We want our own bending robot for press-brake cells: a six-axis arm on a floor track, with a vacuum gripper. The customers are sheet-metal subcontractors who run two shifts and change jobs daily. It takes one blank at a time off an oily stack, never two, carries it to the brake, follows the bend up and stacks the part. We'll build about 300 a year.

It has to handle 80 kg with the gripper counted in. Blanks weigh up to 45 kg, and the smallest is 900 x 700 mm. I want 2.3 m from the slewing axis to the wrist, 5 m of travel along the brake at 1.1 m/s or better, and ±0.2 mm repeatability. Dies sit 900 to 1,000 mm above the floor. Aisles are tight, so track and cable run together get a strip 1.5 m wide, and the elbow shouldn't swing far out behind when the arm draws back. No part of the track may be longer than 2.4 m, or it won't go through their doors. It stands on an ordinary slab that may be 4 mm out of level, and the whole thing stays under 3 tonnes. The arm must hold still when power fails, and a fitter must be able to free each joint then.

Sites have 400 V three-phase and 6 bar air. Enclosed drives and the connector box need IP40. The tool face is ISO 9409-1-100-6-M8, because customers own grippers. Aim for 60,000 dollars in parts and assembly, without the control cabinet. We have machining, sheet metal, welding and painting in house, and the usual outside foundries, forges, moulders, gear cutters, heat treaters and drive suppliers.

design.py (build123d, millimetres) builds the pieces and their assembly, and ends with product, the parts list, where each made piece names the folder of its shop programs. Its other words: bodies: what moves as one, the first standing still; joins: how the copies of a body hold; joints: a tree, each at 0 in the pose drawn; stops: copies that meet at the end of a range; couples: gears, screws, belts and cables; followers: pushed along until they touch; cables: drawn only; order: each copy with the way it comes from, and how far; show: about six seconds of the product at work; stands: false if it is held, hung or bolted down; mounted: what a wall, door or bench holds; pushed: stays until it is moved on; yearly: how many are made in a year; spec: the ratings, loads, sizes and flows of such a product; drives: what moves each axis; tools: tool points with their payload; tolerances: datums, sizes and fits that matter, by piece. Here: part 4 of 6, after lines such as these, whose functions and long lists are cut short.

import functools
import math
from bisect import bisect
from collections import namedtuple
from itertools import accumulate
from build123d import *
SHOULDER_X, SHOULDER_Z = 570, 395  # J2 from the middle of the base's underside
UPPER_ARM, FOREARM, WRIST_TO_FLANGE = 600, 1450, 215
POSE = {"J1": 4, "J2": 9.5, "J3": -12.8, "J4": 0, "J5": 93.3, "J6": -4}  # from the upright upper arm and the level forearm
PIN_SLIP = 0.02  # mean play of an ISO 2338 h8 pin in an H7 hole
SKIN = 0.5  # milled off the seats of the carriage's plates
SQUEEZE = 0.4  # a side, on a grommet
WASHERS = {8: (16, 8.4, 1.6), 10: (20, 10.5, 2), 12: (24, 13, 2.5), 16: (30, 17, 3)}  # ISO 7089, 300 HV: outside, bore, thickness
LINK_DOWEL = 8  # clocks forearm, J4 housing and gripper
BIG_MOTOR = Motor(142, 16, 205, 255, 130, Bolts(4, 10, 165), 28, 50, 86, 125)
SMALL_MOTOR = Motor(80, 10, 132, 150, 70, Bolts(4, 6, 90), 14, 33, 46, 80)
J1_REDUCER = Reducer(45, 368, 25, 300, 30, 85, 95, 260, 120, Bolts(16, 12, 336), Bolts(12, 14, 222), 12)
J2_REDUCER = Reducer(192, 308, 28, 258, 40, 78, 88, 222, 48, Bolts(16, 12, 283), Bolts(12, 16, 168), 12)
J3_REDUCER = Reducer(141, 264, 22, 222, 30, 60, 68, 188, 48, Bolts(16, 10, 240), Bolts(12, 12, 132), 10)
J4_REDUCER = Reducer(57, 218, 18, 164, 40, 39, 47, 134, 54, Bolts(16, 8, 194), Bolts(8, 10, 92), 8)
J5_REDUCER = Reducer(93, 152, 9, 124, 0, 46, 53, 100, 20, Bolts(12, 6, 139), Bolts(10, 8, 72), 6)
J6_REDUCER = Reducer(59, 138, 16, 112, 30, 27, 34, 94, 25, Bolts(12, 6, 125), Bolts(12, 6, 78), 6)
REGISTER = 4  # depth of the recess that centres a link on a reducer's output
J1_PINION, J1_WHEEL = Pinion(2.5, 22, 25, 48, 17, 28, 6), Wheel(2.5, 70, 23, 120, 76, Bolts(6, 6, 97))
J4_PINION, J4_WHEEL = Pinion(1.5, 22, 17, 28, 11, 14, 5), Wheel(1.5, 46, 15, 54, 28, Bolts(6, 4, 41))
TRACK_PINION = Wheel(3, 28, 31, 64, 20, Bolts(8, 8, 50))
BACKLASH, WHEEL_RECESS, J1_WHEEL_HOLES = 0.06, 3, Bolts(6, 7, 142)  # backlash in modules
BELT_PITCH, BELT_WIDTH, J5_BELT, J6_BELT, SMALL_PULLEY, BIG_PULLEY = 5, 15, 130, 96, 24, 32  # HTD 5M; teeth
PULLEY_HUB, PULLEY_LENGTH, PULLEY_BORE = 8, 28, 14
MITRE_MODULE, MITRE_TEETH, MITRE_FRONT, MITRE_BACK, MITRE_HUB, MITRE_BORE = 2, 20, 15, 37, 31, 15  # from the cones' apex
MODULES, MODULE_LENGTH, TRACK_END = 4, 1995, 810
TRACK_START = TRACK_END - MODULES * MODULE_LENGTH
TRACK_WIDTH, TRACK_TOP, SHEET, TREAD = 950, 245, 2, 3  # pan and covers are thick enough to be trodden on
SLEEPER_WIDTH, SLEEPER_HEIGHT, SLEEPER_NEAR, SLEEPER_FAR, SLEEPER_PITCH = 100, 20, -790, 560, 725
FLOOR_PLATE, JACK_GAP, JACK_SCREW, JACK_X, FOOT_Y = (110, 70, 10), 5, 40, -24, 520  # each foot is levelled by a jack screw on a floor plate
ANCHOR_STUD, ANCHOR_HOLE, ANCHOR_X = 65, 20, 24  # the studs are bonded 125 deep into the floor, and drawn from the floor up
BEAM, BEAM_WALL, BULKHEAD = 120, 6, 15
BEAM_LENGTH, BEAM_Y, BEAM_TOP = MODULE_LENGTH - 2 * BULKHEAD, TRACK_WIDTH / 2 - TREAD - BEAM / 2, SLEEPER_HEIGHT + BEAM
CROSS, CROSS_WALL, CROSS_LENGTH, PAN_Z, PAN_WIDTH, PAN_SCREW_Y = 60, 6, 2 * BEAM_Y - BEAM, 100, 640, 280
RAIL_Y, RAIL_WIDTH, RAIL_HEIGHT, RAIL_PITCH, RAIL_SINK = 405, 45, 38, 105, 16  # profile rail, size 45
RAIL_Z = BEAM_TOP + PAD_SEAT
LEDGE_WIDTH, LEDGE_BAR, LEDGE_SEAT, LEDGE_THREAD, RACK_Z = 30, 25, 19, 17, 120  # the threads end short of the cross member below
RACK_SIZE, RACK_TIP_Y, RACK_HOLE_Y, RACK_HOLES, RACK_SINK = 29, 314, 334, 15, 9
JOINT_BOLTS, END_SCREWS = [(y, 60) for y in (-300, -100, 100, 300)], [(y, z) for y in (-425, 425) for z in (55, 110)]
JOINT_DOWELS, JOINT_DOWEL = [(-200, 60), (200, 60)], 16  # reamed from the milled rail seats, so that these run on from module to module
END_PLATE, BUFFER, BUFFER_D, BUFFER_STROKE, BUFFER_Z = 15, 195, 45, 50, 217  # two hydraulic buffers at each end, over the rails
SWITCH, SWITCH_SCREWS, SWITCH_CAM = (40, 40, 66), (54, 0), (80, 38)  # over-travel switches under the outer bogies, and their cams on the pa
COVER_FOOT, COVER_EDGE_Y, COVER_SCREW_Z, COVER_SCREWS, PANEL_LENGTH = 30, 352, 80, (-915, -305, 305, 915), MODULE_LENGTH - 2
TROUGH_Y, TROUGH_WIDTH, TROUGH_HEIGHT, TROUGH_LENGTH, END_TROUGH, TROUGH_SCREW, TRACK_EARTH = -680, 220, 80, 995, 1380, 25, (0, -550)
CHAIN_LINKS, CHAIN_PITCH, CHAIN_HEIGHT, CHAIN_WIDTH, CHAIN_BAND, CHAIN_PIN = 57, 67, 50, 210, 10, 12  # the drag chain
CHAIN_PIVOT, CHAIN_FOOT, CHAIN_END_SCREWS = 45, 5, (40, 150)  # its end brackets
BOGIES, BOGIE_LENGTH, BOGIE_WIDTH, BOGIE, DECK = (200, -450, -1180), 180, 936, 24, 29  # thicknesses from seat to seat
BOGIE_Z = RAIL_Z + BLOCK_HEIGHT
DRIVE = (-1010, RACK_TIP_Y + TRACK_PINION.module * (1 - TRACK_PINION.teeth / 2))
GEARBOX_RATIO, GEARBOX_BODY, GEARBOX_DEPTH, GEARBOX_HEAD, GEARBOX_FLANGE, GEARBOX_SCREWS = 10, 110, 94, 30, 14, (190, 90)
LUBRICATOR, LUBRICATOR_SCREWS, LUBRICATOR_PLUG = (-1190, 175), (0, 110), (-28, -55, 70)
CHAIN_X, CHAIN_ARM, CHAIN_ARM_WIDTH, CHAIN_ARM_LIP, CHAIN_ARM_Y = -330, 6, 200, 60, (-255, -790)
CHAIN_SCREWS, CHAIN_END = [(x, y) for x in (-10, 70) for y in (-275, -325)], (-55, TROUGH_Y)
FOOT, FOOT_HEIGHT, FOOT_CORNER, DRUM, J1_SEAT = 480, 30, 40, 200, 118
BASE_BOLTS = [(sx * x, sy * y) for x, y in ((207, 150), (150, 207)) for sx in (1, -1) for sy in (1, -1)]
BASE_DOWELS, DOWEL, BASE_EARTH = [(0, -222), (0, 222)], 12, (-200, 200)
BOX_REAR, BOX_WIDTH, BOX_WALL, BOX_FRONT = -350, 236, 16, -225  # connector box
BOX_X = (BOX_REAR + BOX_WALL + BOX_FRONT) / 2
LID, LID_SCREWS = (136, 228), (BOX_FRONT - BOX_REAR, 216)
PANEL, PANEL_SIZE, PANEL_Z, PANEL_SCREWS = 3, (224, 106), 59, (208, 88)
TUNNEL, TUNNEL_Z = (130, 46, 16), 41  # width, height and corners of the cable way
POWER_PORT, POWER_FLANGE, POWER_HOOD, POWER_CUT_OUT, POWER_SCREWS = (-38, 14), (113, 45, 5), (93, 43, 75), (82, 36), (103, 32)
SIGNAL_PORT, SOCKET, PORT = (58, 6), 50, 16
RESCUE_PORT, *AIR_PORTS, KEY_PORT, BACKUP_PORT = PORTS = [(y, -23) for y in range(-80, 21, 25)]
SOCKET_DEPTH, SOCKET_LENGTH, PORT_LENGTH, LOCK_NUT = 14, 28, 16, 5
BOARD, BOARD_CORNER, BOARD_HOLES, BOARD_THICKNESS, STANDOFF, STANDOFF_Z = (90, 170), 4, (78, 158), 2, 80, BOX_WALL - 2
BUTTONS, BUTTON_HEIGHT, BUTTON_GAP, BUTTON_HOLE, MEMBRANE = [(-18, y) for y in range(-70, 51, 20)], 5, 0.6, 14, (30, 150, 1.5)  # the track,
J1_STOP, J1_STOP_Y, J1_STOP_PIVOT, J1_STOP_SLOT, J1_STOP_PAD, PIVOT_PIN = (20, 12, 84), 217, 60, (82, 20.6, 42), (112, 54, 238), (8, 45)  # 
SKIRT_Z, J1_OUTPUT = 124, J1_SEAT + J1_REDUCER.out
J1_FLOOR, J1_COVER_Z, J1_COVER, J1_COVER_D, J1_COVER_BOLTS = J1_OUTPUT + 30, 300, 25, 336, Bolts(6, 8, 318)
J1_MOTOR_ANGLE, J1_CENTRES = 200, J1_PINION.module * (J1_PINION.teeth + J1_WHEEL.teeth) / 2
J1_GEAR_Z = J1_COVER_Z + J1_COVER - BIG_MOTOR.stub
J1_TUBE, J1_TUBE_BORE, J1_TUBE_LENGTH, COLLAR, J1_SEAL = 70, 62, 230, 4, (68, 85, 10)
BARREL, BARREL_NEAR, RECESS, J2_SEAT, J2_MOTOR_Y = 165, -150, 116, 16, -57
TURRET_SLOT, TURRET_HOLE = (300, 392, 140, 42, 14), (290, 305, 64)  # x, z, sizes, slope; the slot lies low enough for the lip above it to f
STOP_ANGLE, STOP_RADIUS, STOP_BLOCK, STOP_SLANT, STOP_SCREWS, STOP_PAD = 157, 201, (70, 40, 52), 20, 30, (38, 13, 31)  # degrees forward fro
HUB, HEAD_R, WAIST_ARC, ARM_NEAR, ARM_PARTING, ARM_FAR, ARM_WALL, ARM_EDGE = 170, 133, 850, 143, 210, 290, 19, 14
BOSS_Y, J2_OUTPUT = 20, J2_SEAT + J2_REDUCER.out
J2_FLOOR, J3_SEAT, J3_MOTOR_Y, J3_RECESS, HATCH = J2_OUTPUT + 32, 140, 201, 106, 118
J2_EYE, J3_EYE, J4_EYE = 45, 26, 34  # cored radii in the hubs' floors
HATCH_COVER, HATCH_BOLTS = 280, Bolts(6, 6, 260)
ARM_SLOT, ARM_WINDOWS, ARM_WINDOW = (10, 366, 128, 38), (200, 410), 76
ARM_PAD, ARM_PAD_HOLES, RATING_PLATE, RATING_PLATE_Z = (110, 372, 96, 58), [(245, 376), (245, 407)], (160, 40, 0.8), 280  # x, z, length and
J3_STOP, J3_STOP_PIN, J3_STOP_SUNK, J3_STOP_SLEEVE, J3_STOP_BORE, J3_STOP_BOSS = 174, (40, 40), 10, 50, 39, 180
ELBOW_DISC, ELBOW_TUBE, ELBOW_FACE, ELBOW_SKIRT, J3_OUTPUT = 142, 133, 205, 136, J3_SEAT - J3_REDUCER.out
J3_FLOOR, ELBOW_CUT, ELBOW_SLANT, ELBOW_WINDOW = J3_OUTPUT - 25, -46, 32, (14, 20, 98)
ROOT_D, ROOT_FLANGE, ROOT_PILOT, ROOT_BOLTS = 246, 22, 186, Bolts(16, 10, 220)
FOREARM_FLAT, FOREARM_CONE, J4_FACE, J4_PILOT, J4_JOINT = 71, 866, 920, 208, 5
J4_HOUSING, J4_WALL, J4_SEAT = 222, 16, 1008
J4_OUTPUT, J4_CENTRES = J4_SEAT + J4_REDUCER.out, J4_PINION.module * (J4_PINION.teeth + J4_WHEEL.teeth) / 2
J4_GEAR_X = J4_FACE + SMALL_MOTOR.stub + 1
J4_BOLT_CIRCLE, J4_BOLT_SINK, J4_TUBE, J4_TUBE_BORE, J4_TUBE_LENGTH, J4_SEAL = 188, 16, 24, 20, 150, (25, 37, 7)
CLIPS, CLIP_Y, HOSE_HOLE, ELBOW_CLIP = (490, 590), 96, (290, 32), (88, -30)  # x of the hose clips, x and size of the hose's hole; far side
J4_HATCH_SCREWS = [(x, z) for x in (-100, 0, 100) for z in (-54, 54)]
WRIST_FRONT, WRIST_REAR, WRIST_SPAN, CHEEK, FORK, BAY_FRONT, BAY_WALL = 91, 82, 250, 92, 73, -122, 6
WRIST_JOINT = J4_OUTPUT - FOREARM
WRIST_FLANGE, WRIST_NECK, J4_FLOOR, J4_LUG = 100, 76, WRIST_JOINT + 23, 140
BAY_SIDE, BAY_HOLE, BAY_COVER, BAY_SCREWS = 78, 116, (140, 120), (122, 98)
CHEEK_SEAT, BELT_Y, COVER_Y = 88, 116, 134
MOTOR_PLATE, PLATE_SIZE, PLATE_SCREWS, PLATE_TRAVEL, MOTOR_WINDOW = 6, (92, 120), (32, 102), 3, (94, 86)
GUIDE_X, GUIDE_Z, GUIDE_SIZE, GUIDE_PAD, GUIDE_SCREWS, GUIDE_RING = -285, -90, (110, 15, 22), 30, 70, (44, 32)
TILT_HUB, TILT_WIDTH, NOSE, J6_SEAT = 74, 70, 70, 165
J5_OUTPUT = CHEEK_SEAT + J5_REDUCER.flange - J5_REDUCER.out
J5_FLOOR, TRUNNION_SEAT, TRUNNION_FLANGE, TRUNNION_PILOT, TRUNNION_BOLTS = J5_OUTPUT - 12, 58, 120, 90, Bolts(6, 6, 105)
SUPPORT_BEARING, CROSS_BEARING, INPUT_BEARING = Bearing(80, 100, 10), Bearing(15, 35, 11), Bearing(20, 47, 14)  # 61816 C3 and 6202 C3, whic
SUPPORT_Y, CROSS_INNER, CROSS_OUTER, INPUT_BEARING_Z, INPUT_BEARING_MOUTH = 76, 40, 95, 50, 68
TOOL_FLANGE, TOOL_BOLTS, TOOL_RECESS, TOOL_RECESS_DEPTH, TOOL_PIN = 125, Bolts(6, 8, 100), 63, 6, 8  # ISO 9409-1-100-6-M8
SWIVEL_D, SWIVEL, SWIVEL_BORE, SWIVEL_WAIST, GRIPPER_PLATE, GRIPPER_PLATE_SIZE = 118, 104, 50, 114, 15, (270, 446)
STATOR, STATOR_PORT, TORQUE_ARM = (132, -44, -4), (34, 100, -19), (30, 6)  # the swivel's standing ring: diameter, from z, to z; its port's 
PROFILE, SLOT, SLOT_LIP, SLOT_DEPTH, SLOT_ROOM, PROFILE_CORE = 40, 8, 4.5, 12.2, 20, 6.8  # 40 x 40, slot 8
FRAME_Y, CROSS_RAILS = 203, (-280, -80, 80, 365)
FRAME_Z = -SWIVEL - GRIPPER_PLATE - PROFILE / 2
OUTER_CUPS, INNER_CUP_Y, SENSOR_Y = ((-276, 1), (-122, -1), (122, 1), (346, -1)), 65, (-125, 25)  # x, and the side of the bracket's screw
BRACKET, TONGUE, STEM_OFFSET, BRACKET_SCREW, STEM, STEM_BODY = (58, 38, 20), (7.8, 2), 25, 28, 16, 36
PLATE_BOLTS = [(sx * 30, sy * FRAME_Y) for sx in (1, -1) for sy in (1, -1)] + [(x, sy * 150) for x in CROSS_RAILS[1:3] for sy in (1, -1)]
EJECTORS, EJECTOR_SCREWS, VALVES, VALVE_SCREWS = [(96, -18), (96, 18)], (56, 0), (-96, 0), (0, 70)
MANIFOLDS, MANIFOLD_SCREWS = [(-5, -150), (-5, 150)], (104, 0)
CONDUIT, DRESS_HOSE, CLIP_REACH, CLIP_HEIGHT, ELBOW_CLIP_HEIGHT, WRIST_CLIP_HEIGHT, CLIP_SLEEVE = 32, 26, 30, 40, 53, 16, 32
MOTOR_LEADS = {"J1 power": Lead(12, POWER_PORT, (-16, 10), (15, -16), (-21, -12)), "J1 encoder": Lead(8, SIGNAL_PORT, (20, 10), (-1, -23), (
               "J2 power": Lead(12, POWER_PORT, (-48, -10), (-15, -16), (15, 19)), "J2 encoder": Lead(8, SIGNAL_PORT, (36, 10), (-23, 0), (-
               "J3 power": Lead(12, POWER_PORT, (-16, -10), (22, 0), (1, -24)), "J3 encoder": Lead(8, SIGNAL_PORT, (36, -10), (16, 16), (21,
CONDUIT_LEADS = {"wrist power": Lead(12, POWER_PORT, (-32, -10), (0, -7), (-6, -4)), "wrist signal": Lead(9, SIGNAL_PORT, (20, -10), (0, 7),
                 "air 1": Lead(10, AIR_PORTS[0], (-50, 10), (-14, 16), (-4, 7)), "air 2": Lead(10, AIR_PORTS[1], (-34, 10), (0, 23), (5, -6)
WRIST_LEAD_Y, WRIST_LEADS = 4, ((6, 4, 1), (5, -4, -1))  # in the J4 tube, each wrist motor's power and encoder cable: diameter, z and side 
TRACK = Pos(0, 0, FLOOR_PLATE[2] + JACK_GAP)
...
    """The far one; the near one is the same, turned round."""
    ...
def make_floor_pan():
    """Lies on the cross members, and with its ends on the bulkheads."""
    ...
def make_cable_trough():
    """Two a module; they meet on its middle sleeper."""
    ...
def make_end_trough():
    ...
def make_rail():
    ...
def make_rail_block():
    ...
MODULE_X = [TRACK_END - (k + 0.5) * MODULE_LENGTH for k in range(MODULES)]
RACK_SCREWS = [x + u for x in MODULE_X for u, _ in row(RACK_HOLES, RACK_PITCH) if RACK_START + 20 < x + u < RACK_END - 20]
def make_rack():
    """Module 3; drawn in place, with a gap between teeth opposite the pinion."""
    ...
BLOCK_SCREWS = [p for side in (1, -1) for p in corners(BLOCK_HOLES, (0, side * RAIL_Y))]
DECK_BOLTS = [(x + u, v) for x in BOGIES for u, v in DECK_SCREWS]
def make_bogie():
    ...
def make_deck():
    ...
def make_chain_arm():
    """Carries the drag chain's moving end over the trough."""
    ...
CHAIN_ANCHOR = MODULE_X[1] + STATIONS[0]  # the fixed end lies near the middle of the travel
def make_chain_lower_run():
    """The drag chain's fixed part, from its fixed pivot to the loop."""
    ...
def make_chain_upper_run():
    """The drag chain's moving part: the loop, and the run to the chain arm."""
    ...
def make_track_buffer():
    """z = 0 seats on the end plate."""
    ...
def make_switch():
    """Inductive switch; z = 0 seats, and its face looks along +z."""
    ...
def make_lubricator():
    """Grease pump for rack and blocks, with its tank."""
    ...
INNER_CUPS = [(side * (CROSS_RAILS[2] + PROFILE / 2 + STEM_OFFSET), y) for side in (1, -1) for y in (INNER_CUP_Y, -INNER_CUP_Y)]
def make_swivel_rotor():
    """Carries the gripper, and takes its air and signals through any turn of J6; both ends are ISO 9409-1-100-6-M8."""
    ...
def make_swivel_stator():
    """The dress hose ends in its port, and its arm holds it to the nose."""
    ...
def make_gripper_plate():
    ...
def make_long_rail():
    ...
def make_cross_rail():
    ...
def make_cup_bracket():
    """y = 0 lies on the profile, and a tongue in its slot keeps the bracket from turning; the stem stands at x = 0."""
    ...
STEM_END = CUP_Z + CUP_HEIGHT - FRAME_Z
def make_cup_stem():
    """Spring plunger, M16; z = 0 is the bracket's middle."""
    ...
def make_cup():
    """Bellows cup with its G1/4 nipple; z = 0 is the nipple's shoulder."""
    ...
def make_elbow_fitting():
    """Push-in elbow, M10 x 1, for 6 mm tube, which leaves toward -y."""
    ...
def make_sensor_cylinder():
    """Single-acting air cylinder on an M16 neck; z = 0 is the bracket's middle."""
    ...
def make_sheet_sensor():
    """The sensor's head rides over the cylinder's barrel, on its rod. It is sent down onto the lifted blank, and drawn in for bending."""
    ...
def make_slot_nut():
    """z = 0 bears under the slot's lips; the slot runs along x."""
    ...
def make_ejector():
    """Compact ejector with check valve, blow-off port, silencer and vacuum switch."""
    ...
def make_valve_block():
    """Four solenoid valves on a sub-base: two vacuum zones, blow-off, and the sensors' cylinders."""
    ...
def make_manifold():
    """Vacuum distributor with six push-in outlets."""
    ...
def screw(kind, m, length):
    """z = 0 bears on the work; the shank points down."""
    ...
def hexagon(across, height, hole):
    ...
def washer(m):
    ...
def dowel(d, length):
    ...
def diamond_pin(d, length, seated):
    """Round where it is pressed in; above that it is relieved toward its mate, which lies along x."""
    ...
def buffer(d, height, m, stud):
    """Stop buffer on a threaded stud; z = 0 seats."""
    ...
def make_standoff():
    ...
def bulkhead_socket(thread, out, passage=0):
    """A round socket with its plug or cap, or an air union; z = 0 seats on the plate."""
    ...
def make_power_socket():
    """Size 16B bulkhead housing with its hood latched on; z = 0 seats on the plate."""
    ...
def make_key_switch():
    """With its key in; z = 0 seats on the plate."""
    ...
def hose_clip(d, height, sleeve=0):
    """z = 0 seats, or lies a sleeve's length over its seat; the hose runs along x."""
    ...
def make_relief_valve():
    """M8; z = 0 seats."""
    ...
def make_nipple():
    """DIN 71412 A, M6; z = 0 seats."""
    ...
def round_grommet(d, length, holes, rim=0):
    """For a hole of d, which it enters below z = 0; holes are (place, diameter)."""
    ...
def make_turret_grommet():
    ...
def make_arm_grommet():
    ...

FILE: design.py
def make_wrist_grommet():
    """Grips the wrist motors' cables, so that J4 twists them along the forearm and not at their plugs."""
    return round_grommet(2 * J4_EYE, 7, [((y, z), d) for y in (-WRIST_LEAD_Y, WRIST_LEAD_Y) for d, z, _ in WRIST_LEADS], 1)


def make_base_grommet():
    """Shuts the connector box, and keeps J1's twist off the sockets."""
    return plate(rounded_box(TUNNEL[0] + 2 * SQUEEZE, TUNNEL[1] + 2 * SQUEEZE, TUNNEL[2] + SQUEEZE), 20, [([lead.tunnel], lead.d) for lead in (MOTOR_LEADS | CONDUIT_LEADS).values()])


# ================================================================ where everything sits
FLIP = Rot(180, 0, 0)


def sit(frame, way, x=0, y=0, z=0):
    return frame * facing(way, x, y, z).location


def spread(frame, at, z=0):
    return [frame * Pos(x, y, z) for x, y in at]


def from_behind(frame, at, z=0):
    """Places for screws that go in along the frame's +z."""
    return [place * FLIP for place in spread(frame, at, z)]


FLOOR = Pos(0, 0, 0)
SIDES = [Rot(0, 0, 0), Rot(0, 0, 180)]  # far, near
MODULE_PLACES = [TRACK * Pos(x, 0, 0) for x in MODULE_X]
SLEEPERS = [module * Pos(x, 0, 0) for module in MODULE_PLACES for x in STATIONS]
FEET = [p for sleeper in SLEEPERS for p in spread(sleeper, corners((0, 2 * FOOT_Y)), -TRACK.position.Z)]  # on the floor
FOOT_TOP = TRACK.position.Z + SLEEPER_HEIGHT
HALVES = [module * side for module in MODULE_PLACES for side in SIDES]
TROUGHS = [module * Pos(0, TROUGH_Y, SLEEPER_HEIGHT) * side * Pos(MODULE_LENGTH / 4, 0, 0) for module in MODULE_PLACES[1:] for side in SIDES]
END_TROUGH_PLACE = MODULE_PLACES[0] * Pos(END_TROUGH_X, TROUGH_Y, SLEEPER_HEIGHT)
BULKHEADS = [sit(module, "+X", x) for module in MODULE_PLACES for x in (BEAM_LENGTH / 2, -MODULE_LENGTH / 2)]
MODULE_JOINTS = [sit(TRACK, "+X", TRACK_END - k * MODULE_LENGTH) for k in range(1, MODULES)]
TRACK_ENDS = [TRACK * Pos((TRACK_START + TRACK_END) / 2, 0, 0) * sit(side, "+X", MODULES * MODULE_LENGTH / 2) for side in SIDES]
RAILS = [TRACK * Pos((TRACK_START + TRACK_END) / 2, side * RAIL_Y, RAIL_Z) for side in (1, -1)]
CROSS_MEMBERS = [module * Pos(x, 0, 0) for module in MODULE_PLACES for x in PAN_STATIONS]
PAN_SEATS = [p for member in CROSS_MEMBERS for p in spread(member, corners((0, 2 * PAN_SCREW_Y)), PAN_Z + TREAD)]
CAMS = [p for p in PAN_SEATS if p.position.Y < 0 and abs(p.position.X - (TRACK_START + TRACK_END) / 2) > (MODULES - 1) * MODULE_LENGTH / 2 + 0.75 * SLEEPER_PITCH]
SWITCHES = [sit(TRACK, "-Z", x, -PAN_SCREW_Y, BOGIE_Z - SKIN) for x in (BOGIES[0], BOGIES[-1])]
CHAIN_ENDS = [TRACK * Pos(CHAIN_ANCHOR, TROUGH_Y, SLEEPER_HEIGHT + SHEET), BASE * Pos(CHAIN_X, 0, CHAIN_ARM) * Pos(*CHAIN_END)]
CHAIN_PLACE = CHAIN_ENDS[0] * Pos(-CHAIN_PIVOT, 0, CHAIN_HEIGHT / 2)
EARTHS = [TRACK * Pos(CHAIN_ANCHOR, 0, SLEEPER_HEIGHT) * Pos(*TRACK_EARTH), BASE * Pos(*BASE_EARTH, FOOT_HEIGHT)]
GEARBOX = BASE * Pos(*DRIVE)
TRACK_GEAR = GEARBOX * GEARBOX_NOSE.offset(-WHEEL_RECESS).location
CONNECTORS, BOARD_PLACE = BASE * BASE_REAR.location, BASE * Pos(BOX_X, 0, STANDOFF_Z + STANDOFF)
# the J1 stop lies against the end of its slot
SLOT_REACH, SLOT_RISE = J1_STOP_SLOT[0] / 2, J1_SEAT - J1_STOP_PIVOT
J1_STOP_TILT = math.degrees(math.acos(J1_STOP[0] / 2 / math.hypot(SLOT_REACH, SLOT_RISE)) - math.atan2(SLOT_RISE, SLOT_REACH))
J1_STOP_PLACE = BASE * Pos(0, J1_STOP_Y, J1_STOP_PIVOT)
GEAR_COVER = TURRET * Pos(0, 0, J1_COVER_Z) * Rot(0, 0, J1_MOTOR_ANGLE)
STOP_PLACE = sit(TURRET * STOP, "+Y", y=J2_SEAT)
J4_PLACE, TRUNNION = sit(FORE, "+X", J4_FACE), sit(TILT, "-Y")
J3_STOP_PLACE, J4_HATCH_PLACE, ELBOW_CLIP_PLACE = UPPER * J3_STOP_SEAT.location, FORE * J4_HATCH_SEAT.location, FORE * ELBOW_CLIP_SEAT.location
NIPPLES = [GEAR_COVER * J1_NIPPLE.location, J4_PLACE * J4_NIPPLE.location, TILT * TILT_NIPPLE.location]
RELIEFS = [TURRET * J1_RELIEF.location, J4_PLACE * J4_RELIEF.location, TILT * TILT_RELIEF.location]
CHEEKS = [sit(WRIST, way, y=side * CHEEK) for way, side, _ in WRIST_SIDES]
COVER_SEATS = [p for cheek in CHEEKS for p in spread(cheek, COVER_HOLES, 16)]
CLIP_HOLES = (8, 6)  # two of the far cover's screws also hold the dress hose's clips
WRIST_CLIPS = [COVER_SEATS[k] * Pos(0, 0, CLIP_SLEEVE) * Rot(0, 0, 180) for k in CLIP_HOLES]  # their eyes lie over the cover
MOTOR_PLATES = [cheek * Pos(x, 0, 0) for cheek, (_, _, x) in zip(CHEEKS, WRIST_SIDES)]
(J5_SMALL, J5_BIG), (J6_SMALL, J6_BIG) = belt_phases(J5_BELT), belt_phases(J6_BELT)
CROSS_SHAFT = sit(WRIST, "-Y") * Rot(0, 0, J6_BIG)
J6_MITRE = sit(TILT, "-Z") * Rot(0, 0, 90 - J6_BIG - POSE["J5"] - 180 / MITRE_TEETH)
MOTOR_PULLEYS = [place * Rot(0, 0, turn) * Pos(0, 0, J5_PULLEY - CHEEK) for place, turn in zip(MOTOR_PLATES, (J5_SMALL, J6_SMALL))]
DRIVEN_PULLEYS = [sit(WRIST, "+Y", y=J5_PULLEY) * Rot(0, 0, J5_BIG), CROSS_SHAFT * Pos(0, 0, J5_PULLEY)]
CROSS_BEARINGS = [TRUNNION * Pos(0, 0, z) for z in (CROSS_INNER, CROSS_OUTER - CROSS_BEARING.width)]

# motor, the body that carries it, its flange, the turn of its sockets and of its key
Mount = namedtuple("Mount", "motor body flange sockets key")
MOTORS = {
    "Track": Mount(BIG_MOTOR, "carriage", sit(GEARBOX, "-Z", z=GEARBOX_HEAD), 90, 0),
    "J1": Mount(BIG_MOTOR, "turret", sit(GEAR_COVER, "-Z", J1_CENTRES, 0, J1_COVER), 270, 0),
    "J2": Mount(BIG_MOTOR, "turret", sit(TURRET, "+Y", SHOULDER_X, J2_MOTOR_Y, SHOULDER_Z), 180, 0),
    "J3": Mount(BIG_MOTOR, "upper arm", sit(UPPER, "-Y", 0, J3_MOTOR_Y, UPPER_ARM), 270, 0),
    "J4": Mount(SMALL_MOTOR, "forearm", J4_PLACE * Pos(J4_CENTRES, 0, 0), 90, 0),
    "J5": Mount(SMALL_MOTOR, "wrist", MOTOR_PLATES[0], 180, J5_SMALL),
    "J6": Mount(SMALL_MOTOR, "wrist", MOTOR_PLATES[1], 90, J6_SMALL),
}
CASE = {axis: m.flange * Rot(0, 0, m.sockets) for axis, m in MOTORS.items()}
ROTOR = {axis: m.flange * Rot(0, 0, m.key) for axis, m in MOTORS.items()}

# reducer, the places of its case, output and input, and the bodies of case and output
Axle = namedtuple("Axle", "reducer case output input on moves")
AXES = {
    "J1": Axle(J1_REDUCER, BASE * Pos(0, 0, J1_SEAT), TURRET * Pos(0, 0, J1_SEAT), GEAR_COVER * Pos(0, 0, J1_SEAT - J1_COVER_Z) * Rot(0, 0, 180 / J1_WHEEL.teeth), "carriage", "turret"),
    "J2": Axle(J2_REDUCER, TURRET * SHOULDER_SEAT.location, sit(UPPER, "+Y", y=J2_SEAT), TURRET * SHOULDER_SEAT.location, "turret", "upper arm"),
    "J3": Axle(J3_REDUCER, UPPER * ELBOW_SEAT.location, sit(FORE, "-Y", y=J3_SEAT), UPPER * ELBOW_SEAT.location, "upper arm", "forearm"),
    "J4": Axle(J4_REDUCER, sit(FORE, "+X", J4_SEAT), sit(WRIST, "+X", J4_SEAT - FOREARM), sit(FORE, "+X", J4_SEAT) * Rot(0, 0, 180 / J4_WHEEL.teeth), "forearm", "wrist"),
    "J5": Axle(J5_REDUCER, sit(WRIST, "-Y", y=CHEEK_SEAT + J5_REDUCER.flange), sit(TILT, "-Y", y=CHEEK_SEAT + J5_REDUCER.flange),
               sit(DRIVEN_PULLEYS[0], "-Z", z=CHEEK_SEAT + J5_REDUCER.flange - J5_PULLEY), "wrist", "tilt"),
    "J6": Axle(J6_REDUCER, sit(TILT, "-Z", z=-J6_SEAT), sit(HAND, "-Z", z=WRIST_TO_FLANGE - J6_SEAT), J6_MITRE * Pos(0, 0, J6_SEAT), "tilt", "hand"),
}
J1_PINION_PLACE, J1_WHEEL_PLACE = GEAR_COVER * Pos(J1_CENTRES, 0, J1_GEAR_Z - J1_COVER_Z), AXES["J1"].input * Pos(0, 0, J1_GEAR_Z - J1_SEAT)
J4_PINION_PLACE, J4_WHEEL_PLACE = sit(FORE, "-X", J4_GEAR_X, J4_CENTRES), sit(AXES["J4"].input, "-Z", z=J4_GEAR_X - J4_SEAT)

PLATE_TOP, FRAME, STATOR_PLACE = HAND * Pos(0, 0, -SWIVEL), HAND * Pos(0, 0, FRAME_Z), TILT * Pos(0, 0, -WRIST_TO_FLANGE)
LINK_DOWELS = [sit(FORE, "+X", ELBOW_FACE) * Pos(*ROOT_DOWEL[0], -LINK_DOWEL), J4_PLACE * Pos(*J4_DOWEL, -LINK_DOWEL), PLATE_TOP * Pos(*TOOL_PIN_AT[0], -LINK_DOWEL)]
LONG_RAILS = [FRAME * Pos((CROSS_RAILS[0] + CROSS_RAILS[-1]) / 2, side * FRAME_Y, 0) * Rot(-90 * side, 0, 0) for side in (1, -1)]
# where a stem stands, the way its bracket looks, and the side of the bracket's screw
HOLDERS = ([((x, side * (FRAME_Y + PROFILE / 2 + STEM_OFFSET)), 90 - 90 * side, hand * side) for side in (1, -1) for x, hand in OUTER_CUPS]
           + [((x, y), -math.copysign(90, x), -math.copysign(1, x * y)) for x, y in INNER_CUPS] + [((CROSS_RAILS[-1] + PROFILE / 2 + STEM_OFFSET, y), -90, -1) for y in SENSOR_Y])
BRACKETS = [FRAME * Pos(*at) * Rot(0, 0, turn) * Rot(0, 90 - 90 * hand, 0) * Pos(0, -STEM_OFFSET, 0) for at, turn, hand in HOLDERS]
STEMS = [FRAME * Pos(*at) * Rot(0, 0, turn) for at, turn, _ in HOLDERS[:-len(SENSOR_Y)]]
SENSORS = [FRAME * Pos(*at) for at, _, _ in HOLDERS[-len(SENSOR_Y):]]
FITTINGS = [stem * Pos(0, 0, BRACKET[2] / 2 + 20) for stem in STEMS]
SLOT_NUTS = ([FRAME * Pos(x, y, PROFILE / 2 - SLOT_LIP) * Rot(0, 0, 0 if abs(y) == FRAME_Y else 90) for x, y in PLATE_BOLTS]
             + [sit(bracket, "+Y", BRACKET_SCREW, -SLOT_LIP) for bracket in BRACKETS])

# ---------------------------------------------------------------- screws; cap screws are class 12.9
Screws = namedtuple("Screws", "kind m length body places")
cap, button, grub = (functools.partial(Screws, kind) for kind in ("ISO4762", "ISO7380", "ISO4026"))


def on_shaft(hub, shaft, z, m, length, body):
    """A set screw whose tip bears on the shaft in a hub."""
    return grub(m, length, body, [sit(hub, "+Y", 0, shaft / 2 - 0.01 + length, z)])


def sunk(wheel, place):
    return spread(place, ring(wheel.bolts), wheel.width - wheel.bolts.m - 0.5)


SCREWS = {
    "Jack screw": grub(16, JACK_SCREW, "track", [foot * Pos(JACK_X, 0, FLOOR_PLATE[2] + JACK_SCREW) for foot in FEET]),
    "Joint bolt": cap(16, 50, "track", [p for joint in MODULE_JOINTS for p in spread(joint, JOINT_BOLTS, BULKHEAD)]),
    "Pan screw": button(6, 10, "track", [p for p in PAN_SEATS if p not in CAMS]),
    "Switch cam screw": cap(6, 40, "track", [cam * Pos(0, 0, SWITCH_CAM[1] - 7) for cam in CAMS]),
    "Rail screw": cap(12, 35, "track", [p for rail in RAILS for p in spread(rail, row(MODULES * len(RAIL_HOLES), RAIL_PITCH), RAIL_HEIGHT - RAIL_SINK)]),
    "Rack screw": cap(8, 35, "track", [TRACK * Pos(x, RACK_HOLE_Y, RACK_Z + RACK_SIZE - RACK_SINK) for x in RACK_SCREWS]),
    "Track cover screw": button(6, 10, "track", [sit(half, "+Y", x, TRACK_WIDTH / 2, COVER_SCREW_Z) for half in HALVES for x in COVER_SCREWS]),
    "Trough screw": button(8, 16, "track", [p for place, holes in [(END_TROUGH_PLACE, END_TROUGH_HOLES), *((place, TROUGH_HOLES) for place in TROUGHS)] for p in spread(place, holes, SHEET)]),
    "Fixed chain end screw": cap(6, 16, "track", spread(CHAIN_ENDS[0], corners(CHAIN_END_SCREWS), CHAIN_FOOT)),
    "Moving chain end screw": cap(6, 12, "carriage", spread(CHAIN_ENDS[1], corners(CHAIN_END_SCREWS), CHAIN_FOOT)),
    "Track earth screw": button(6, 10, "track", EARTHS[:1]),
    "Base earth screw": cap(8, 12, "carriage", EARTHS[1:]),
    "End plate screw": cap(12, 30, "track", [p for end in TRACK_ENDS for p in spread(end, END_SCREWS, END_PLATE)]),
    "Block screw": cap(12, 30, "carriage", [p for x in BOGIES for p in spread(TRACK * Pos(x, 0, BOGIE_Z), BLOCK_SCREWS, BOGIE - 13)]),
    "Switch screw": cap(5, 16, "carriage", [p for switch in SWITCHES for p in spread(switch, corners(SWITCH_SCREWS), 6)]),
    "Deck screw": cap(12, 35, "carriage", spread(BASE, DECK_BOLTS, -13)),
    "Gearbox screw": cap(12, 40, "carriage", spread(GEARBOX, corners(GEARBOX_SCREWS), GEARBOX_FLANGE + WASHERS[12][2])),
    "Track pinion screw": cap(8, 35, "track pinion", sunk(TRACK_PINION, TRACK_GEAR)),
    "Lubricator screw": cap(8, 20, "carriage", spread(BASE, corners(LUBRICATOR_SCREWS, LUBRICATOR), 8)),
    "Chain arm screw": cap(8, 20, "carriage", spread(BASE * Pos(CHAIN_X, 0, 0), CHAIN_SCREWS, CHAIN_ARM)),
    "Base bolt": cap(20, 55, "carriage", spread(BASE, BASE_BOLTS, FOOT_HEIGHT)),
    "Board screw": cap(4, 8, "carriage", spread(BOARD_PLACE, corners(BOARD_HOLES), BOARD_THICKNESS)),
    "Connector plate screw": button(5, 12, "carriage", spread(CONNECTORS, corners(PANEL_SCREWS), PANEL)),
    "Power socket screw": button(4, 8, "carriage", spread(CONNECTORS, corners(POWER_SCREWS, POWER_PORT), PANEL + POWER_FLANGE[2])),
    "Lid screw": button(5, 10, "carriage", spread(BASE, corners(LID_SCREWS, (BOX_X, 0)), J1_SEAT + SHEET)),
    "J1 wheel screw": cap(6, 25, "J1 input", sunk(J1_WHEEL, J1_WHEEL_PLACE)),
    "J1 pinion set screw": on_shaft(J1_PINION_PLACE, J1_PINION.bore, set_screw_seat(J1_PINION).origin.Z, J1_PINION.set_screw, 10, "J1 rotor"),
    "Gear cover screw": cap(8, 30, "turret", spread(GEAR_COVER, ring(J1_COVER_BOLTS), J1_COVER - 9)),

    "Stop block screw": cap(16, 60, "turret", spread(STOP_PLACE, row(2, STOP_SCREWS), STOP_BLOCK[2] - 17)),
    "Hatch screw": button(6, 12, "upper arm", spread(sit(UPPER, "+Y", y=ARM_FAR), ring(HATCH_BOLTS), SHEET)),
    "J3 stop screw": cap(16, 50, "upper arm", spread(J3_STOP_PLACE, MIDDLE, J3_STOP_PIN[1] - 17)),
    "Conduit clip screw": cap(6, 12, "forearm", spread(ELBOW_CLIP_PLACE, MIDDLE, 3)),
    "Forearm cover screw": button(5, 12, "forearm", spread(J4_HATCH_PLACE, J4_HATCH_SCREWS, SHEET)),
    "Forearm screw": cap(10, 45, "forearm", spread(sit(FORE, "+X", ELBOW_FACE), ring(ROOT_BOLTS), ROOT_FLANGE + WASHERS[10][2])),
    "Hose clip screw": cap(6, 12, "forearm", [FORE * seat.location * Pos(0, 0, 3) for seat in CLIP_SEATS]),
    "J4 housing screw": cap(10, 90, "forearm", spread(J4_PLACE, J4_BOLTS, J4_SEAT - J4_FACE - J4_BOLT_SINK)),
    "J4 wheel screw": cap(4, 16, "J4 input", sunk(J4_WHEEL, J4_WHEEL_PLACE)),
    "J4 pinion set screw": on_shaft(J4_PINION_PLACE, J4_PINION.bore, set_screw_seat(J4_PINION).origin.Z, J4_PINION.set_screw, 6, "J4 rotor"),
    "Bay cover screw": button(5, 8, "wrist", spread(sit(WRIST, "+X", BAY_FRONT), corners(BAY_SCREWS), SHEET)),
    "Motor plate screw": cap(6, 16, "wrist", [p for place in MOTOR_PLATES for p in spread(place, corners(PLATE_SCREWS), MOTOR_PLATE)]),
    "Bearing cap screw": cap(6, 20, "wrist", spread(sit(WRIST, "-Y"), ring(J5_REDUCER.case_bolts), CHEEK_SEAT + J5_REDUCER.flange)),
    "Side cover screw": cap(5, 25, "wrist", [p for k, p in enumerate(COVER_SEATS) if k not in CLIP_HOLES]),
    "Wrist clip screw": cap(5, 60, "wrist", [clip * Pos(0, 0, 3) for clip in WRIST_CLIPS]),
    "Hose guide screw": cap(6, 25, "wrist", spread(WRIST * GUIDE_SEAT.location, row(2, GUIDE_SCREWS), GUIDE_SIZE[2] - 7)),
    "Trunnion screw": cap(6, 16, "tilt", spread(TRUNNION, ring(TRUNNION_BOLTS), TILT_WIDTH - 6.5)),
    "J5 motor pulley set screw": on_shaft(MOTOR_PULLEYS[0], PULLEY_BORE, PULLEY_HUB / 2, 5, 8, "J5 rotor"),
    "J6 motor pulley set screw": on_shaft(MOTOR_PULLEYS[1], PULLEY_BORE, PULLEY_HUB / 2, 5, 8, "J6 rotor"),
    "J5 pulley set screw": on_shaft(DRIVEN_PULLEYS[0], PULLEY_BORE, PULLEY_HUB / 2, 5, 12, "J5 input"),
    "J6 pulley set screw": on_shaft(DRIVEN_PULLEYS[1], PULLEY_BORE, PULLEY_HUB / 2, 5, 12, "cross shaft"),
    "Cross shaft set screw": on_shaft(CROSS_SHAFT, MITRE_BORE, MITRE_SCREW.origin.Z, 5, 8, "cross shaft"),
    "J6 mitre set screw": on_shaft(J6_MITRE, MITRE_BORE, MITRE_SCREW.origin.Z, 5, 8, "J6 input"),
    "Tool screw": cap(8, 130, "hand", spread(sit(HAND, "-Z"), ring(TOOL_BOLTS), SWIVEL + GRIPPER_PLATE)),
    "Torque arm screw": cap(6, 16, "tilt", spread(TILT * TORQUE_ARM_SEAT.location, MIDDLE, TORQUE_ARM[1])),
    "Frame screw": cap(8, 45, "hand", [sit(FRAME, way, x, side * (FRAME_Y + PROFILE / 2 - 13)) for way, side in (("+Y", 1), ("-Y", -1)) for x in CROSS_RAILS]),
    "Gripper plate screw": cap(8, 25, "hand", spread(PLATE_TOP, PLATE_BOLTS)),
    "Bracket screw": cap(8, 40, "hand", [sit(bracket, "+Y", BRACKET_SCREW, BRACKET[1] - 9) for bracket in BRACKETS]),
    "Ejector screw": cap(5, 16, "hand", [p for at in EJECTORS for p in spread(PLATE_TOP, corners(EJECTOR_SCREWS, at), 6)]),
    "Valve screw": cap(5, 25, "hand", spread(PLATE_TOP, corners(VALVE_SCREWS, VALVES), 14)),
    "Manifold screw": cap(5, 35, "hand", [p for at in MANIFOLDS for p in spread(PLATE_TOP, corners(MANIFOLD_SCREWS, at), 22)]),
}
for axis, mount in MOTORS.items():
    SCREWS[f"{axis} motor screw"] = cap(mount.motor.bolts.m, {"J4": 20, "J5": 16, "J6": 16}.get(axis, 30), mount.body, from_behind(mount.flange, ring(mount.motor.bolts), -mount.motor.flange))
# the lengths of the case's and the output's screws, and the wall that the latter pass
for axis, (case, output, wall) in {"J1": (45, 55, J1_FLOOR - J1_OUTPUT), "J2": (45, 60, J2_FLOOR - J2_OUTPUT), "J3": (40, 50, J3_OUTPUT - J3_FLOOR + WASHERS[12][2]),
                                   "J4": (35, 45, J4_FLOOR - WRIST_JOINT + WASHERS[10][2]), "J5": (20, 30, J5_OUTPUT - J5_FLOOR + WASHERS[8][2]), "J6": (30, 20, TOOL_FLANGE_HEIGHT - REGISTER - TOOL_SINK)}.items():
    a, r = AXES[axis], AXES[axis].reducer
    SCREWS[f"{axis} case screw"] = cap(r.case_bolts.m, case, a.on, spread(a.case, ring(r.case_bolts), r.flange) if r.back else from_behind(a.case, ring(r.case_bolts)))
    SCREWS[f"{axis} output screw"] = cap(r.output_bolts.m, output, a.moves, spread(a.output, ring(r.output_bolts), r.out + wall))

# Hard washers lie under the heads that bear on cast aluminium or on slots.
WASHED = {"Gearbox washer": "Gearbox screw", "J3 washer": "J3 output screw", "Forearm washer": "Forearm screw", "J4 washer": "J4 output screw", "J5 washer": "J5 output screw"}
# Set screws, sheet screws and cap screws that are small or short go in with medium thread lock; the others hold by their stretch or by a lock nut.
LOCKED = [name for name, s in SCREWS.items() if "earth" not in name and name != "Jack screw" and (s.kind != "ISO4762" or s.m <= 6 or s.length <= 2.5 * s.m)]


def screws(name):
    return [place * screw(*SCREWS[name][:3]) for place in SCREWS[name].places]


def washers(name):
    s = SCREWS[WASHED[name]]
    return each([place * Pos(0, 0, -WASHERS[s.m][2]) for place in s.places], washer(s.m))


def output_pin(axis):
    r = AXES[axis].reducer
    return AXES[axis].output * Pos(*output_dowel(r)[0], r.out - r.dowel) * dowel(r.dowel - PIN_SLIP, 2 * r.dowel)


def each(places, piece):
    return [place * piece for place in places]


if __name__ == "__main__":
    big_case, big_rotor, small_case, small_rotor = motor_case(BIG_MOTOR), motor_rotor(BIG_MOTOR), motor_case(SMALL_MOTOR), motor_rotor(SMALL_MOTOR)
    assembly = Compound(children=[
        *each(SLEEPERS, make_sleeper()),  # Sleeper
        *each([half * Pos(0, BEAM_Y, BEAM_TOP - BEAM / 2) for half in HALVES], make_beam()),  # Beam
        *each([member * Pos(0, 0, PAN_Z - CROSS / 2) * Rot(0, 0, 90) for member in CROSS_MEMBERS], make_cross_member()),  # Cross member
        *each(BULKHEADS, make_bulkhead()),  # Bulkhead
        *each([half * Pos(0, RAIL_Y, BEAM_TOP) for half in HALVES], make_rail_pad()),  # Rail pad
        *each([module * Pos(0, LEDGE_Y, RACK_Z - LEDGE_SEAT) for module in MODULE_PLACES], make_rack_ledge()),  # Rack ledge
        *each([p for joint in MODULE_JOINTS for p in from_behind(joint, JOINT_BOLTS, -BULKHEAD)], hexagon(24, 14.8, 16)),  # Joint nut
        *each([p for joint in MODULE_JOINTS for p in spread(joint, JOINT_DOWELS, -BULKHEAD)], dowel(JOINT_DOWEL, 2 * BULKHEAD)),  # Joint dowel
        *each(FEET, make_floor_plate()),  # Floor plate
        *each([foot * Pos(ANCHOR_X, 0, ANCHOR_STUD) for foot in FEET], turned(dict(outside=[(16, 0)], start=-ANCHOR_STUD))),  # Anchor stud
        *each([foot * Pos(ANCHOR_X, 0, FOOT_TOP) for foot in FEET], washer(16)),  # Anchor washer
        *each([foot * Pos(ANCHOR_X, 0, FOOT_TOP + WASHERS[16][2]) for foot in FEET], hexagon(24, 14.8, 16)),  # Anchor nut
        *each([foot * Pos(JACK_X, 0, FOOT_TOP) for foot in FEET], hexagon(24, 8, 16)),  # Jack nut
        *each([module * Pos(0, 0, PAN_Z) for module in MODULE_PLACES], make_floor_pan()),  # Floor pan
        *each(RAILS, make_rail()),  # Guide rail
        *each(CAMS, make_switch_cam()),  # Switch cam
        TRACK * Pos(0, 0, RACK_Z) * make_rack(),  # Rack-1
        *each(HALVES, make_track_cover()),  # Track cover
        *each(TROUGHS, make_cable_trough()),  # Cable trough
        END_TROUGH_PLACE * make_end_trough(),  # End trough-1
        CHAIN_PLACE * make_chain_lower_run(),  # Drag chain lower run-1
        CHAIN_PLACE * make_chain_upper_run(),  # Drag chain upper run-1
        *each(TRACK_ENDS, make_end_plate()),  # End plate
        *each([p for end in TRACK_ENDS for p in from_behind(end, row(2, 2 * RAIL_Y, BUFFER_Z))], make_track_buffer()),  # Track buffer
        *each([TRACK * Pos(x, side * RAIL_Y, RAIL_Z) for x in BOGIES for side in (1, -1)], make_rail_block()),  # Guide block
        *each([TRACK * Pos(x, 0, BOGIE_Z) for x in BOGIES], make_bogie()),  # Bogie
        *each(SWITCHES, make_switch()),  # Over-travel switch
        BASE * Pos(0, 0, -DECK) * make_deck(),  # Deck-1
        GEARBOX * make_gearbox_case(),  # Track gearbox case-1
        GEARBOX * make_gearbox_input(),  # Track gearbox input-1
        GEARBOX * make_gearbox_output(),  # Track gearbox output-1
        TRACK_GEAR * make_track_pinion(),  # Track pinion-1
        CASE["Track"] * big_case,  # Track motor-1
        ROTOR["Track"] * big_rotor,  # Track motor rotor-1
        BASE * Pos(*LUBRICATOR) * make_lubricator(),  # Lubricator-1
        BASE * Pos(CHAIN_X, 0, 0) * make_chain_arm(),  # Chain arm-1
        BASE * Pos(*BASE_DOWELS[0], -16) * dowel(DOWEL, 30),  # Base dowel-1
        BASE * Pos(*BASE_DOWELS[1], -16) * Rot(0, 0, 90) * diamond_pin(DOWEL, 30, 16),  # Base diamond pin-1
        BASE * make_base(),  # Base-1
        J1_STOP_PLACE * Rot(0, J1_STOP_TILT, 0) * make_j1_stop(),  # J1 stop-1
        BASE * PIVOT_SEAT.location * FLIP * dowel(*PIVOT_PIN),  # J1 stop pivot-1
        sit(BASE, "+X", BOX_FRONT + 2, 0, TUNNEL_Z) * make_base_grommet(),  # Base grommet-1
        *each(spread(BOARD_PLACE, corners(BOARD_HOLES), -STANDOFF), make_standoff()),  # Standoff
        BOARD_PLACE * make_board(),  # Brake release board-1
        CONNECTORS * make_connector_plate(),  # Connector plate-1
        CONNECTORS * Pos(*POWER_PORT, PANEL) * make_power_socket(),  # Power socket-1
        CONNECTORS * Pos(*SIGNAL_PORT, PANEL) * bulkhead_socket(SOCKET, SOCKET_LENGTH),  # Signal socket-1
        CONNECTORS * Pos(*SIGNAL_PORT) * FLIP * hexagon(55, LOCK_NUT, SOCKET),  # Socket nut-1
        *each(spread(CONNECTORS, AIR_PORTS, PANEL), bulkhead_socket(PORT, PORT_LENGTH, 10)),  # Air union
        CONNECTORS * Pos(*RESCUE_PORT, PANEL) * bulkhead_socket(PORT, PORT_LENGTH),  # Rescue socket-1
        CONNECTORS * Pos(*BACKUP_PORT, PANEL) * bulkhead_socket(PORT, PORT_LENGTH),  # Backup socket-1
        CONNECTORS * Pos(*KEY_PORT, PANEL) * make_key_switch(),  # Key switch-1
        *each(from_behind(CONNECTORS, PORTS), hexagon(19, LOCK_NUT, PORT)),  # Port nut
        BASE * Pos(BOX_X, 0, J1_SEAT) * make_box_lid(),  # Box lid-1
        BASE * Pos(BOX_X, 0, J1_SEAT - MEMBRANE[2]) * make_membrane(),  # Button membrane-1
        TURRET * make_turret(),  # Turret-1
        sit(TURRET, "-Y", TURRET_HOLE[0], BARREL_NEAR, TURRET_HOLE[1]) * make_turret_grommet(),  # Turret grommet-1
        *each(NIPPLES, make_nipple()),  # Grease nipple
        *each(RELIEFS, make_relief_valve()),  # Relief valve
        J1_WHEEL_PLACE * make_j1_wheel(),  # J1 wheel-1
        GEAR_COVER * Pos(*J1_COVER_DOWELS[0], -12) * dowel(8, 24),  # Gear cover dowel-1
        GEAR_COVER * Pos(*J1_COVER_DOWELS[1], -12) * Rot(0, 0, 90) * diamond_pin(8, 24, 12),  # Gear cover diamond pin-1
        GEAR_COVER * make_gear_cover(),  # Gear cover-1
        GEAR_COVER * Pos(0, 0, J1_COVER) * make_j1_tube(),  # J1 cable tube-1
        AXES["J1"].input * Pos(0, 0, J1_INPUT_END - J1_SEAL[2]) * tube_seal(*J1_SEAL),  # J1 tube seal-1
        J1_PINION_PLACE * make_j1_pinion(),  # J1 pinion-1
        STOP_PLACE * make_stop_block(),  # Stop block-1
        *each([STOP_PLACE * end.location for end in STOP_ENDS], buffer(*STOP_PAD[:2], 6, 6)),  # J2 buffer
        UPPER * make_upper_arm(),  # Upper arm-1
        sit(UPPER, "-Y", 0, ARM_NEAR, RATING_PLATE_Z) * plate(rounded_box(*RATING_PLATE[:2], 3), RATING_PLATE[2]),  # Rating plate-1
        sit(UPPER, "+Y", y=ARM_FAR) * make_hatch_cover(),  # Hatch cover-1
        *each([sit(UPPER, "+Y", 0, ARM_FAR, z) for z in ARM_WINDOWS], make_arm_grommet()),  # Arm grommet
        J3_STOP_PLACE * make_j3_stop(),  # J3 stop-1
        J3_STOP_PLACE * turned(dict(outside=[(J3_STOP_SLEEVE, J3_STOP_PIN[1])], inside=[(J3_STOP_BORE, J3_STOP_PIN[1])], start=J3_STOP_SUNK)),  # J3 buffer-1
        ELBOW_CLIP_PLACE * hose_clip(CONDUIT, ELBOW_CLIP_HEIGHT),  # Conduit clip-1
        FORE * make_elbow(),  # Elbow-1
        FORE * make_forearm(),  # Forearm-1
        *each([FORE * seat.location for seat in CLIP_SEATS], hose_clip(DRESS_HOSE, CLIP_HEIGHT)),  # Hose clip
        FORE * HOSE_SEAT.location * round_grommet(HOSE_HOLE[1], 18, [((0, 0), DRESS_HOSE)], 3),  # Hose grommet-1
        J4_HATCH_PLACE * make_forearm_cover(),  # Forearm cover-1
        J4_PLACE * make_j4_housing(),  # J4 housing-1
        J4_PLACE * make_j4_tube(),  # J4 cable tube-1
        AXES["J4"].input * Pos(0, 0, J4_REDUCER.nose) * FLIP * tube_seal(*J4_SEAL),  # J4 tube seal-1
        J4_PINION_PLACE * make_j4_pinion(),  # J4 pinion-1
        J4_WHEEL_PLACE * make_j4_wheel(),  # J4 wheel-1
        WRIST * make_wrist_housing(),  # Wrist housing-1
        sit(WRIST, "+X", J4_FLOOR) * make_wrist_grommet(),  # Wrist grommet-1
        sit(WRIST, "+X", BAY_FRONT) * make_bay_cover(),  # Bay cover-1
        *each(MOTOR_PLATES, make_motor_plate()),  # Motor plate
        *each(MOTOR_PULLEYS, pulley(SMALL_PULLEY)),  # Motor pulley
        *each(DRIVEN_PULLEYS, pulley(BIG_PULLEY)),  # Driven pulley
        sit(WRIST, "+Y", y=BELT_Y) * belt(J5_BELT),  # J5 belt-1
        sit(WRIST, "-Y", y=-BELT_Y) * belt(J6_BELT),  # J6 belt-1
        *each(CHEEKS, make_side_cover()),  # Side cover
        *each(WRIST_CLIPS, hose_clip(DRESS_HOSE, WRIST_CLIP_HEIGHT, CLIP_SLEEVE)),  # Wrist clip
        WRIST * GUIDE_SEAT.location * FLIP * make_hose_guide(),  # Hose guide-1
        sit(WRIST, "-Y") * make_bearing_cap(),  # Bearing cap-1
        TRUNNION * Pos(0, 0, SUPPORT_Y) * bearing_ring(SUPPORT_BEARING, True),  # Support bearing outer ring-1
        TRUNNION * Pos(0, 0, SUPPORT_Y) * bearing_ring(SUPPORT_BEARING, False),  # Support bearing inner ring-1
        TILT * make_tilt_housing(),  # Tilt housing-1
        TRUNNION * make_trunnion(),  # Trunnion-1
        *each(CROSS_BEARINGS, bearing_ring(CROSS_BEARING, True)),  # Cross bearing outer ring
        *each(CROSS_BEARINGS, bearing_ring(CROSS_BEARING, False)),  # Cross bearing inner ring
        CROSS_SHAFT * make_cross_shaft(),  # Cross shaft-1
        CROSS_SHAFT * Pos(0, 0, CROSS_OUTER) * turned(dict(outside=[(21, J5_PULLEY - CROSS_OUTER)], inside=[(15.1, J5_PULLEY - CROSS_OUTER)], edge=0)),  # Support ring-1
        *each([CROSS_SHAFT * Pos(d / 2, 0, z) for d, z in CROSS_KEYS], make_key()),  # Key
        *each([CROSS_SHAFT, J6_MITRE], make_mitre_gear()),  # Mitre gear

        J6_MITRE * Pos(0, 0, INPUT_BEARING_Z) * bearing_ring(INPUT_BEARING, True),  # Input bearing outer ring-1
        J6_MITRE * Pos(0, 0, INPUT_BEARING_Z) * bearing_ring(INPUT_BEARING, False),  # Input bearing inner ring-1
        HAND * make_tool_flange(),  # Tool flange-1
        HAND * Pos(*TOOL_PIN_AT[0], 9) * FLIP * diamond_pin(TOOL_PIN, 16, 9),  # Tool pin-1
        HAND * make_swivel_rotor(),  # Swivel rotor-1
        STATOR_PLACE * make_swivel_stator(),  # Swivel stator-1
        PLATE_TOP * Pos(0, 0, -GRIPPER_PLATE) * make_gripper_plate(),  # Gripper plate-1
        *each(LONG_RAILS, make_long_rail()),  # Long rail
        *each([FRAME * Pos(x, 0, 0) * Rot(0, 0, 90) for x in CROSS_RAILS], make_cross_rail()),  # Cross rail
        *each(SLOT_NUTS, make_slot_nut()),  # Slot nut
        *each(BRACKETS, make_cup_bracket()),  # Cup bracket
        *each(STEMS, make_cup_stem()),  # Cup stem
        *each([stem * Pos(0, 0, STEM_END) for stem in STEMS], make_cup()),  # Suction cup
        *each(FITTINGS, make_elbow_fitting()),  # Elbow fitting
        *each(SENSORS, make_sensor_cylinder()),  # Sensor cylinder
        *each(SENSORS, make_sheet_sensor()),  # Sheet sensor
        *each([place * Pos(0, 0, BRACKET[2] / 2) for place in STEMS + SENSORS], hexagon(24, 8, STEM)),  # Stem nut
        *each(spread(PLATE_TOP, EJECTORS), make_ejector()),  # Ejector
        PLATE_TOP * Pos(*VALVES) * make_valve_block(),  # Valve block-1
        *each(spread(PLATE_TOP, MANIFOLDS), make_manifold()),  # Manifold
        CASE["J1"] * big_case,  # J1 motor-1
        ROTOR["J1"] * big_rotor,  # J1 motor rotor-1
        AXES["J1"].case * reducer_case(J1_REDUCER),  # J1 reducer case-1
        AXES["J1"].case * reducer_seal(J1_REDUCER),  # J1 reducer seal-1
        AXES["J1"].case * reducer_o_ring(J1_REDUCER),  # J1 reducer O-ring-1
        AXES["J1"].output * reducer_output(J1_REDUCER),  # J1 reducer output-1
        AXES["J1"].input * make_j1_input(),  # J1 reducer input-1
        CASE["J2"] * big_case,  # J2 motor-1
        ROTOR["J2"] * big_rotor,  # J2 motor rotor-1
        AXES["J2"].case * reducer_case(J2_REDUCER),  # J2 reducer case-1
        AXES["J2"].case * reducer_seal(J2_REDUCER),  # J2 reducer seal-1
        AXES["J2"].case * reducer_o_ring(J2_REDUCER),  # J2 reducer O-ring-1
        AXES["J2"].output * reducer_output(J2_REDUCER),  # J2 reducer output-1
        AXES["J2"].input * make_j2_input(),  # J2 reducer input-1
        CASE["J3"] * big_case,  # J3 motor-1
        ROTOR["J3"] * big_rotor,  # J3 motor rotor-1
        AXES["J3"].case * reducer_case(J3_REDUCER),  # J3 reducer case-1
        AXES["J3"].case * reducer_seal(J3_REDUCER),  # J3 reducer seal-1
        AXES["J3"].case * reducer_o_ring(J3_REDUCER),  # J3 reducer O-ring-1
        AXES["J3"].output * reducer_output(J3_REDUCER),  # J3 reducer output-1
        AXES["J3"].input * make_j3_input(),  # J3 reducer input-1
        CASE["J4"] * small_case,  # J4 motor-1
        ROTOR["J4"] * small_rotor,  # J4 motor rotor-1
        AXES["J4"].case * reducer_case(J4_REDUCER),  # J4 reducer case-1
        AXES["J4"].case * reducer_seal(J4_REDUCER),  # J4 reducer seal-1
        AXES["J4"].case * reducer_o_ring(J4_REDUCER),  # J4 reducer O-ring-1
        AXES["J4"].output * reducer_output(J4_REDUCER),  # J4 reducer output-1
        AXES["J4"].input * make_j4_input(),  # J4 reducer input-1
        CASE["J5"] * small_case,  # J5 motor-1
        ROTOR["J5"] * small_rotor,  # J5 motor rotor-1
        AXES["J5"].case * reducer_case(J5_REDUCER),  # J5 reducer case-1
        AXES["J5"].case * reducer_seal(J5_REDUCER),  # J5 reducer seal-1
        AXES["J5"].case * reducer_o_ring(J5_REDUCER),  # J5 reducer O-ring-1
        AXES["J5"].output * reducer_output(J5_REDUCER),  # J5 reducer output-1
        AXES["J5"].input * make_j5_input(),  # J5 reducer input-1
        CASE["J6"] * small_case,  # J6 motor-1
        ROTOR["J6"] * small_rotor,  # J6 motor rotor-1
        AXES["J6"].case * reducer_case(J6_REDUCER),  # J6 reducer case-1
        AXES["J6"].case * reducer_seal(J6_REDUCER),  # J6 reducer seal-1
        AXES["J6"].case * reducer_o_ring(J6_REDUCER),  # J6 reducer O-ring-1
        AXES["J6"].output * reducer_output(J6_REDUCER),  # J6 reducer output-1
        AXES["J6"].input * make_j6_input(),  # J6 reducer input-1
        *each(LINK_DOWELS, dowel(LINK_DOWEL, 2 * LINK_DOWEL)),  # Link dowel
        output_pin("J1"),  # J1 dowel-1
        output_pin("J2"),  # J2 dowel-1
        output_pin("J3"),  # J3 dowel-1
        output_pin("J4"),  # J4 dowel-1
        output_pin("J5"),  # J5 dowel-1
        output_pin("J6"),  # J6 dowel-1
        *washers("Gearbox washer"),  # Gearbox washer
        *washers("J3 washer"),  # J3 washer
        *washers("Forearm washer"),  # Forearm washer
        *washers("J4 washer"),  # J4 washer
        *washers("J5 washer"),  # J5 washer
        *screws("Jack screw"),  # Jack screw
        *screws("Joint bolt"),  # Joint bolt
        *screws("Pan screw"),  # Pan screw, thread lock
        *screws("Switch cam screw"),  # Switch cam screw, thread lock
        *screws("Rail screw"),  # Rail screw
        *screws("Rack screw"),  # Rack screw
        *screws("Track cover screw"),  # Track cover screw, thread lock
        *screws("Trough screw"),  # Trough screw, thread lock
        *screws("Fixed chain end screw"),  # Fixed chain end screw, thread lock
        *screws("Moving chain end screw"),  # Moving chain end screw, thread lock
        *screws("Track earth screw"),  # Track earth screw
        *screws("Base earth screw"),  # Base earth screw
        *screws("End plate screw"),  # End plate screw, thread lock
        *screws("Block screw"),  # Block screw, thread lock
        *screws("Switch screw"),  # Switch screw, thread lock
        *screws("Deck screw"),  # Deck screw
        *screws("Gearbox screw"),  # Gearbox screw
        *screws("Track pinion screw"),  # Track pinion screw
        *screws("Lubricator screw"),  # Lubricator screw, thread lock
        *screws("Chain arm screw"),  # Chain arm screw, thread lock
        *screws("Base bolt"),  # Base bolt
        *screws("Board screw"),  # Board screw, thread lock
        *screws("Connector plate screw"),  # Connector plate screw, thread lock
        *screws("Power socket screw"),  # Power socket screw, thread lock
        *screws("Lid screw"),  # Lid screw, thread lock
        *screws("J1 wheel screw"),  # J1 wheel screw, thread lock
        *screws("J1 pinion set screw"),  # J1 pinion set screw, thread lock
        *screws("Gear cover screw"),  # Gear cover screw
        *screws("Stop block screw"),  # Stop block screw
        *screws("Hatch screw"),  # Hatch screw, thread lock
        *screws("J3 stop screw"),  # J3 stop screw
        *screws("Conduit clip screw"),  # Conduit clip screw, thread lock
        *screws("Forearm cover screw"),  # Forearm cover screw, thread lock
        *screws("Forearm screw"),  # Forearm screw
        *screws("Hose clip screw"),  # Hose clip screw, thread lock
        *screws("J4 housing screw"),  # J4 housing screw
        *screws("J4 wheel screw"),  # J4 wheel screw, thread lock
        *screws("J4 pinion set screw"),  # J4 pinion set screw, thread lock
        *screws("Bay cover screw"),  # Bay cover screw, thread lock
        *screws("Motor plate screw"),  # Motor plate screw, thread lock
        *screws("Bearing cap screw"),  # Bearing cap screw, thread lock
        *screws("Side cover screw"),  # Side cover screw, thread lock
        *screws("Wrist clip screw"),  # Wrist clip screw, thread lock
        *screws("Hose guide screw"),  # Hose guide screw, thread lock
        *screws("Trunnion screw"),  # Trunnion screw, thread lock
        *screws("J5 motor pulley set screw"),  # J5 motor pulley set screw, thread lock
        *screws("J6 motor pulley set screw"),  # J6 motor pulley set screw, thread lock
        *screws("J5 pulley set screw"),  # J5 pulley set screw, thread lock
        *screws("J6 pulley set screw"),  # J6 pulley set screw, thread lock
        *screws("Cross shaft set screw"),  # Cross shaft set screw, thread lock
        *screws("J6 mitre set screw"),  # J6 mitre set screw, thread lock
        *screws("Tool screw"),  # Tool screw
        *screws("Torque arm screw"),  # Torque arm screw, thread lock
        *screws("Frame screw"),  # Frame screw
        *screws("Gripper plate screw"),  # Gripper plate screw
        *screws("Bracket screw"),  # Bracket screw
        *screws("Ejector screw"),  # Ejector screw, thread lock
        *screws("Valve screw"),  # Valve screw, thread lock
        *screws("Manifold screw"),  # Manifold screw, thread lock
        *screws("Track motor screw"),  # Track motor screw
        *screws("J1 motor screw"),  # J1 motor screw
        *screws("J2 motor screw"),  # J2 motor screw
        *screws("J3 motor screw"),  # J3 motor screw
        *screws("J4 motor screw"),  # J4 motor screw, thread lock
        *screws("J5 motor screw"),  # J5 motor screw, thread lock
        *screws("J6 motor screw"),  # J6 motor screw, thread lock
        *screws("J1 case screw"),  # J1 case screw
        *screws("J1 output screw"),  # J1 output screw
        *screws("J2 case screw"),  # J2 case screw
        *screws("J2 output screw"),  # J2 output screw
        *screws("J3 case screw"),  # J3 case screw
        *screws("J3 output screw"),  # J3 output screw
        *screws("J4 case screw"),  # J4 case screw
        *screws("J4 output screw"),  # J4 output screw
        *screws("J5 case screw"),  # J5 case screw, thread lock
        *screws("J5 output screw"),  # J5 output screw
        *screws("J6 case screw"),  # J6 case screw, thread lock
        *screws("J6 output screw"),  # J6 output screw, thread lock
    ])
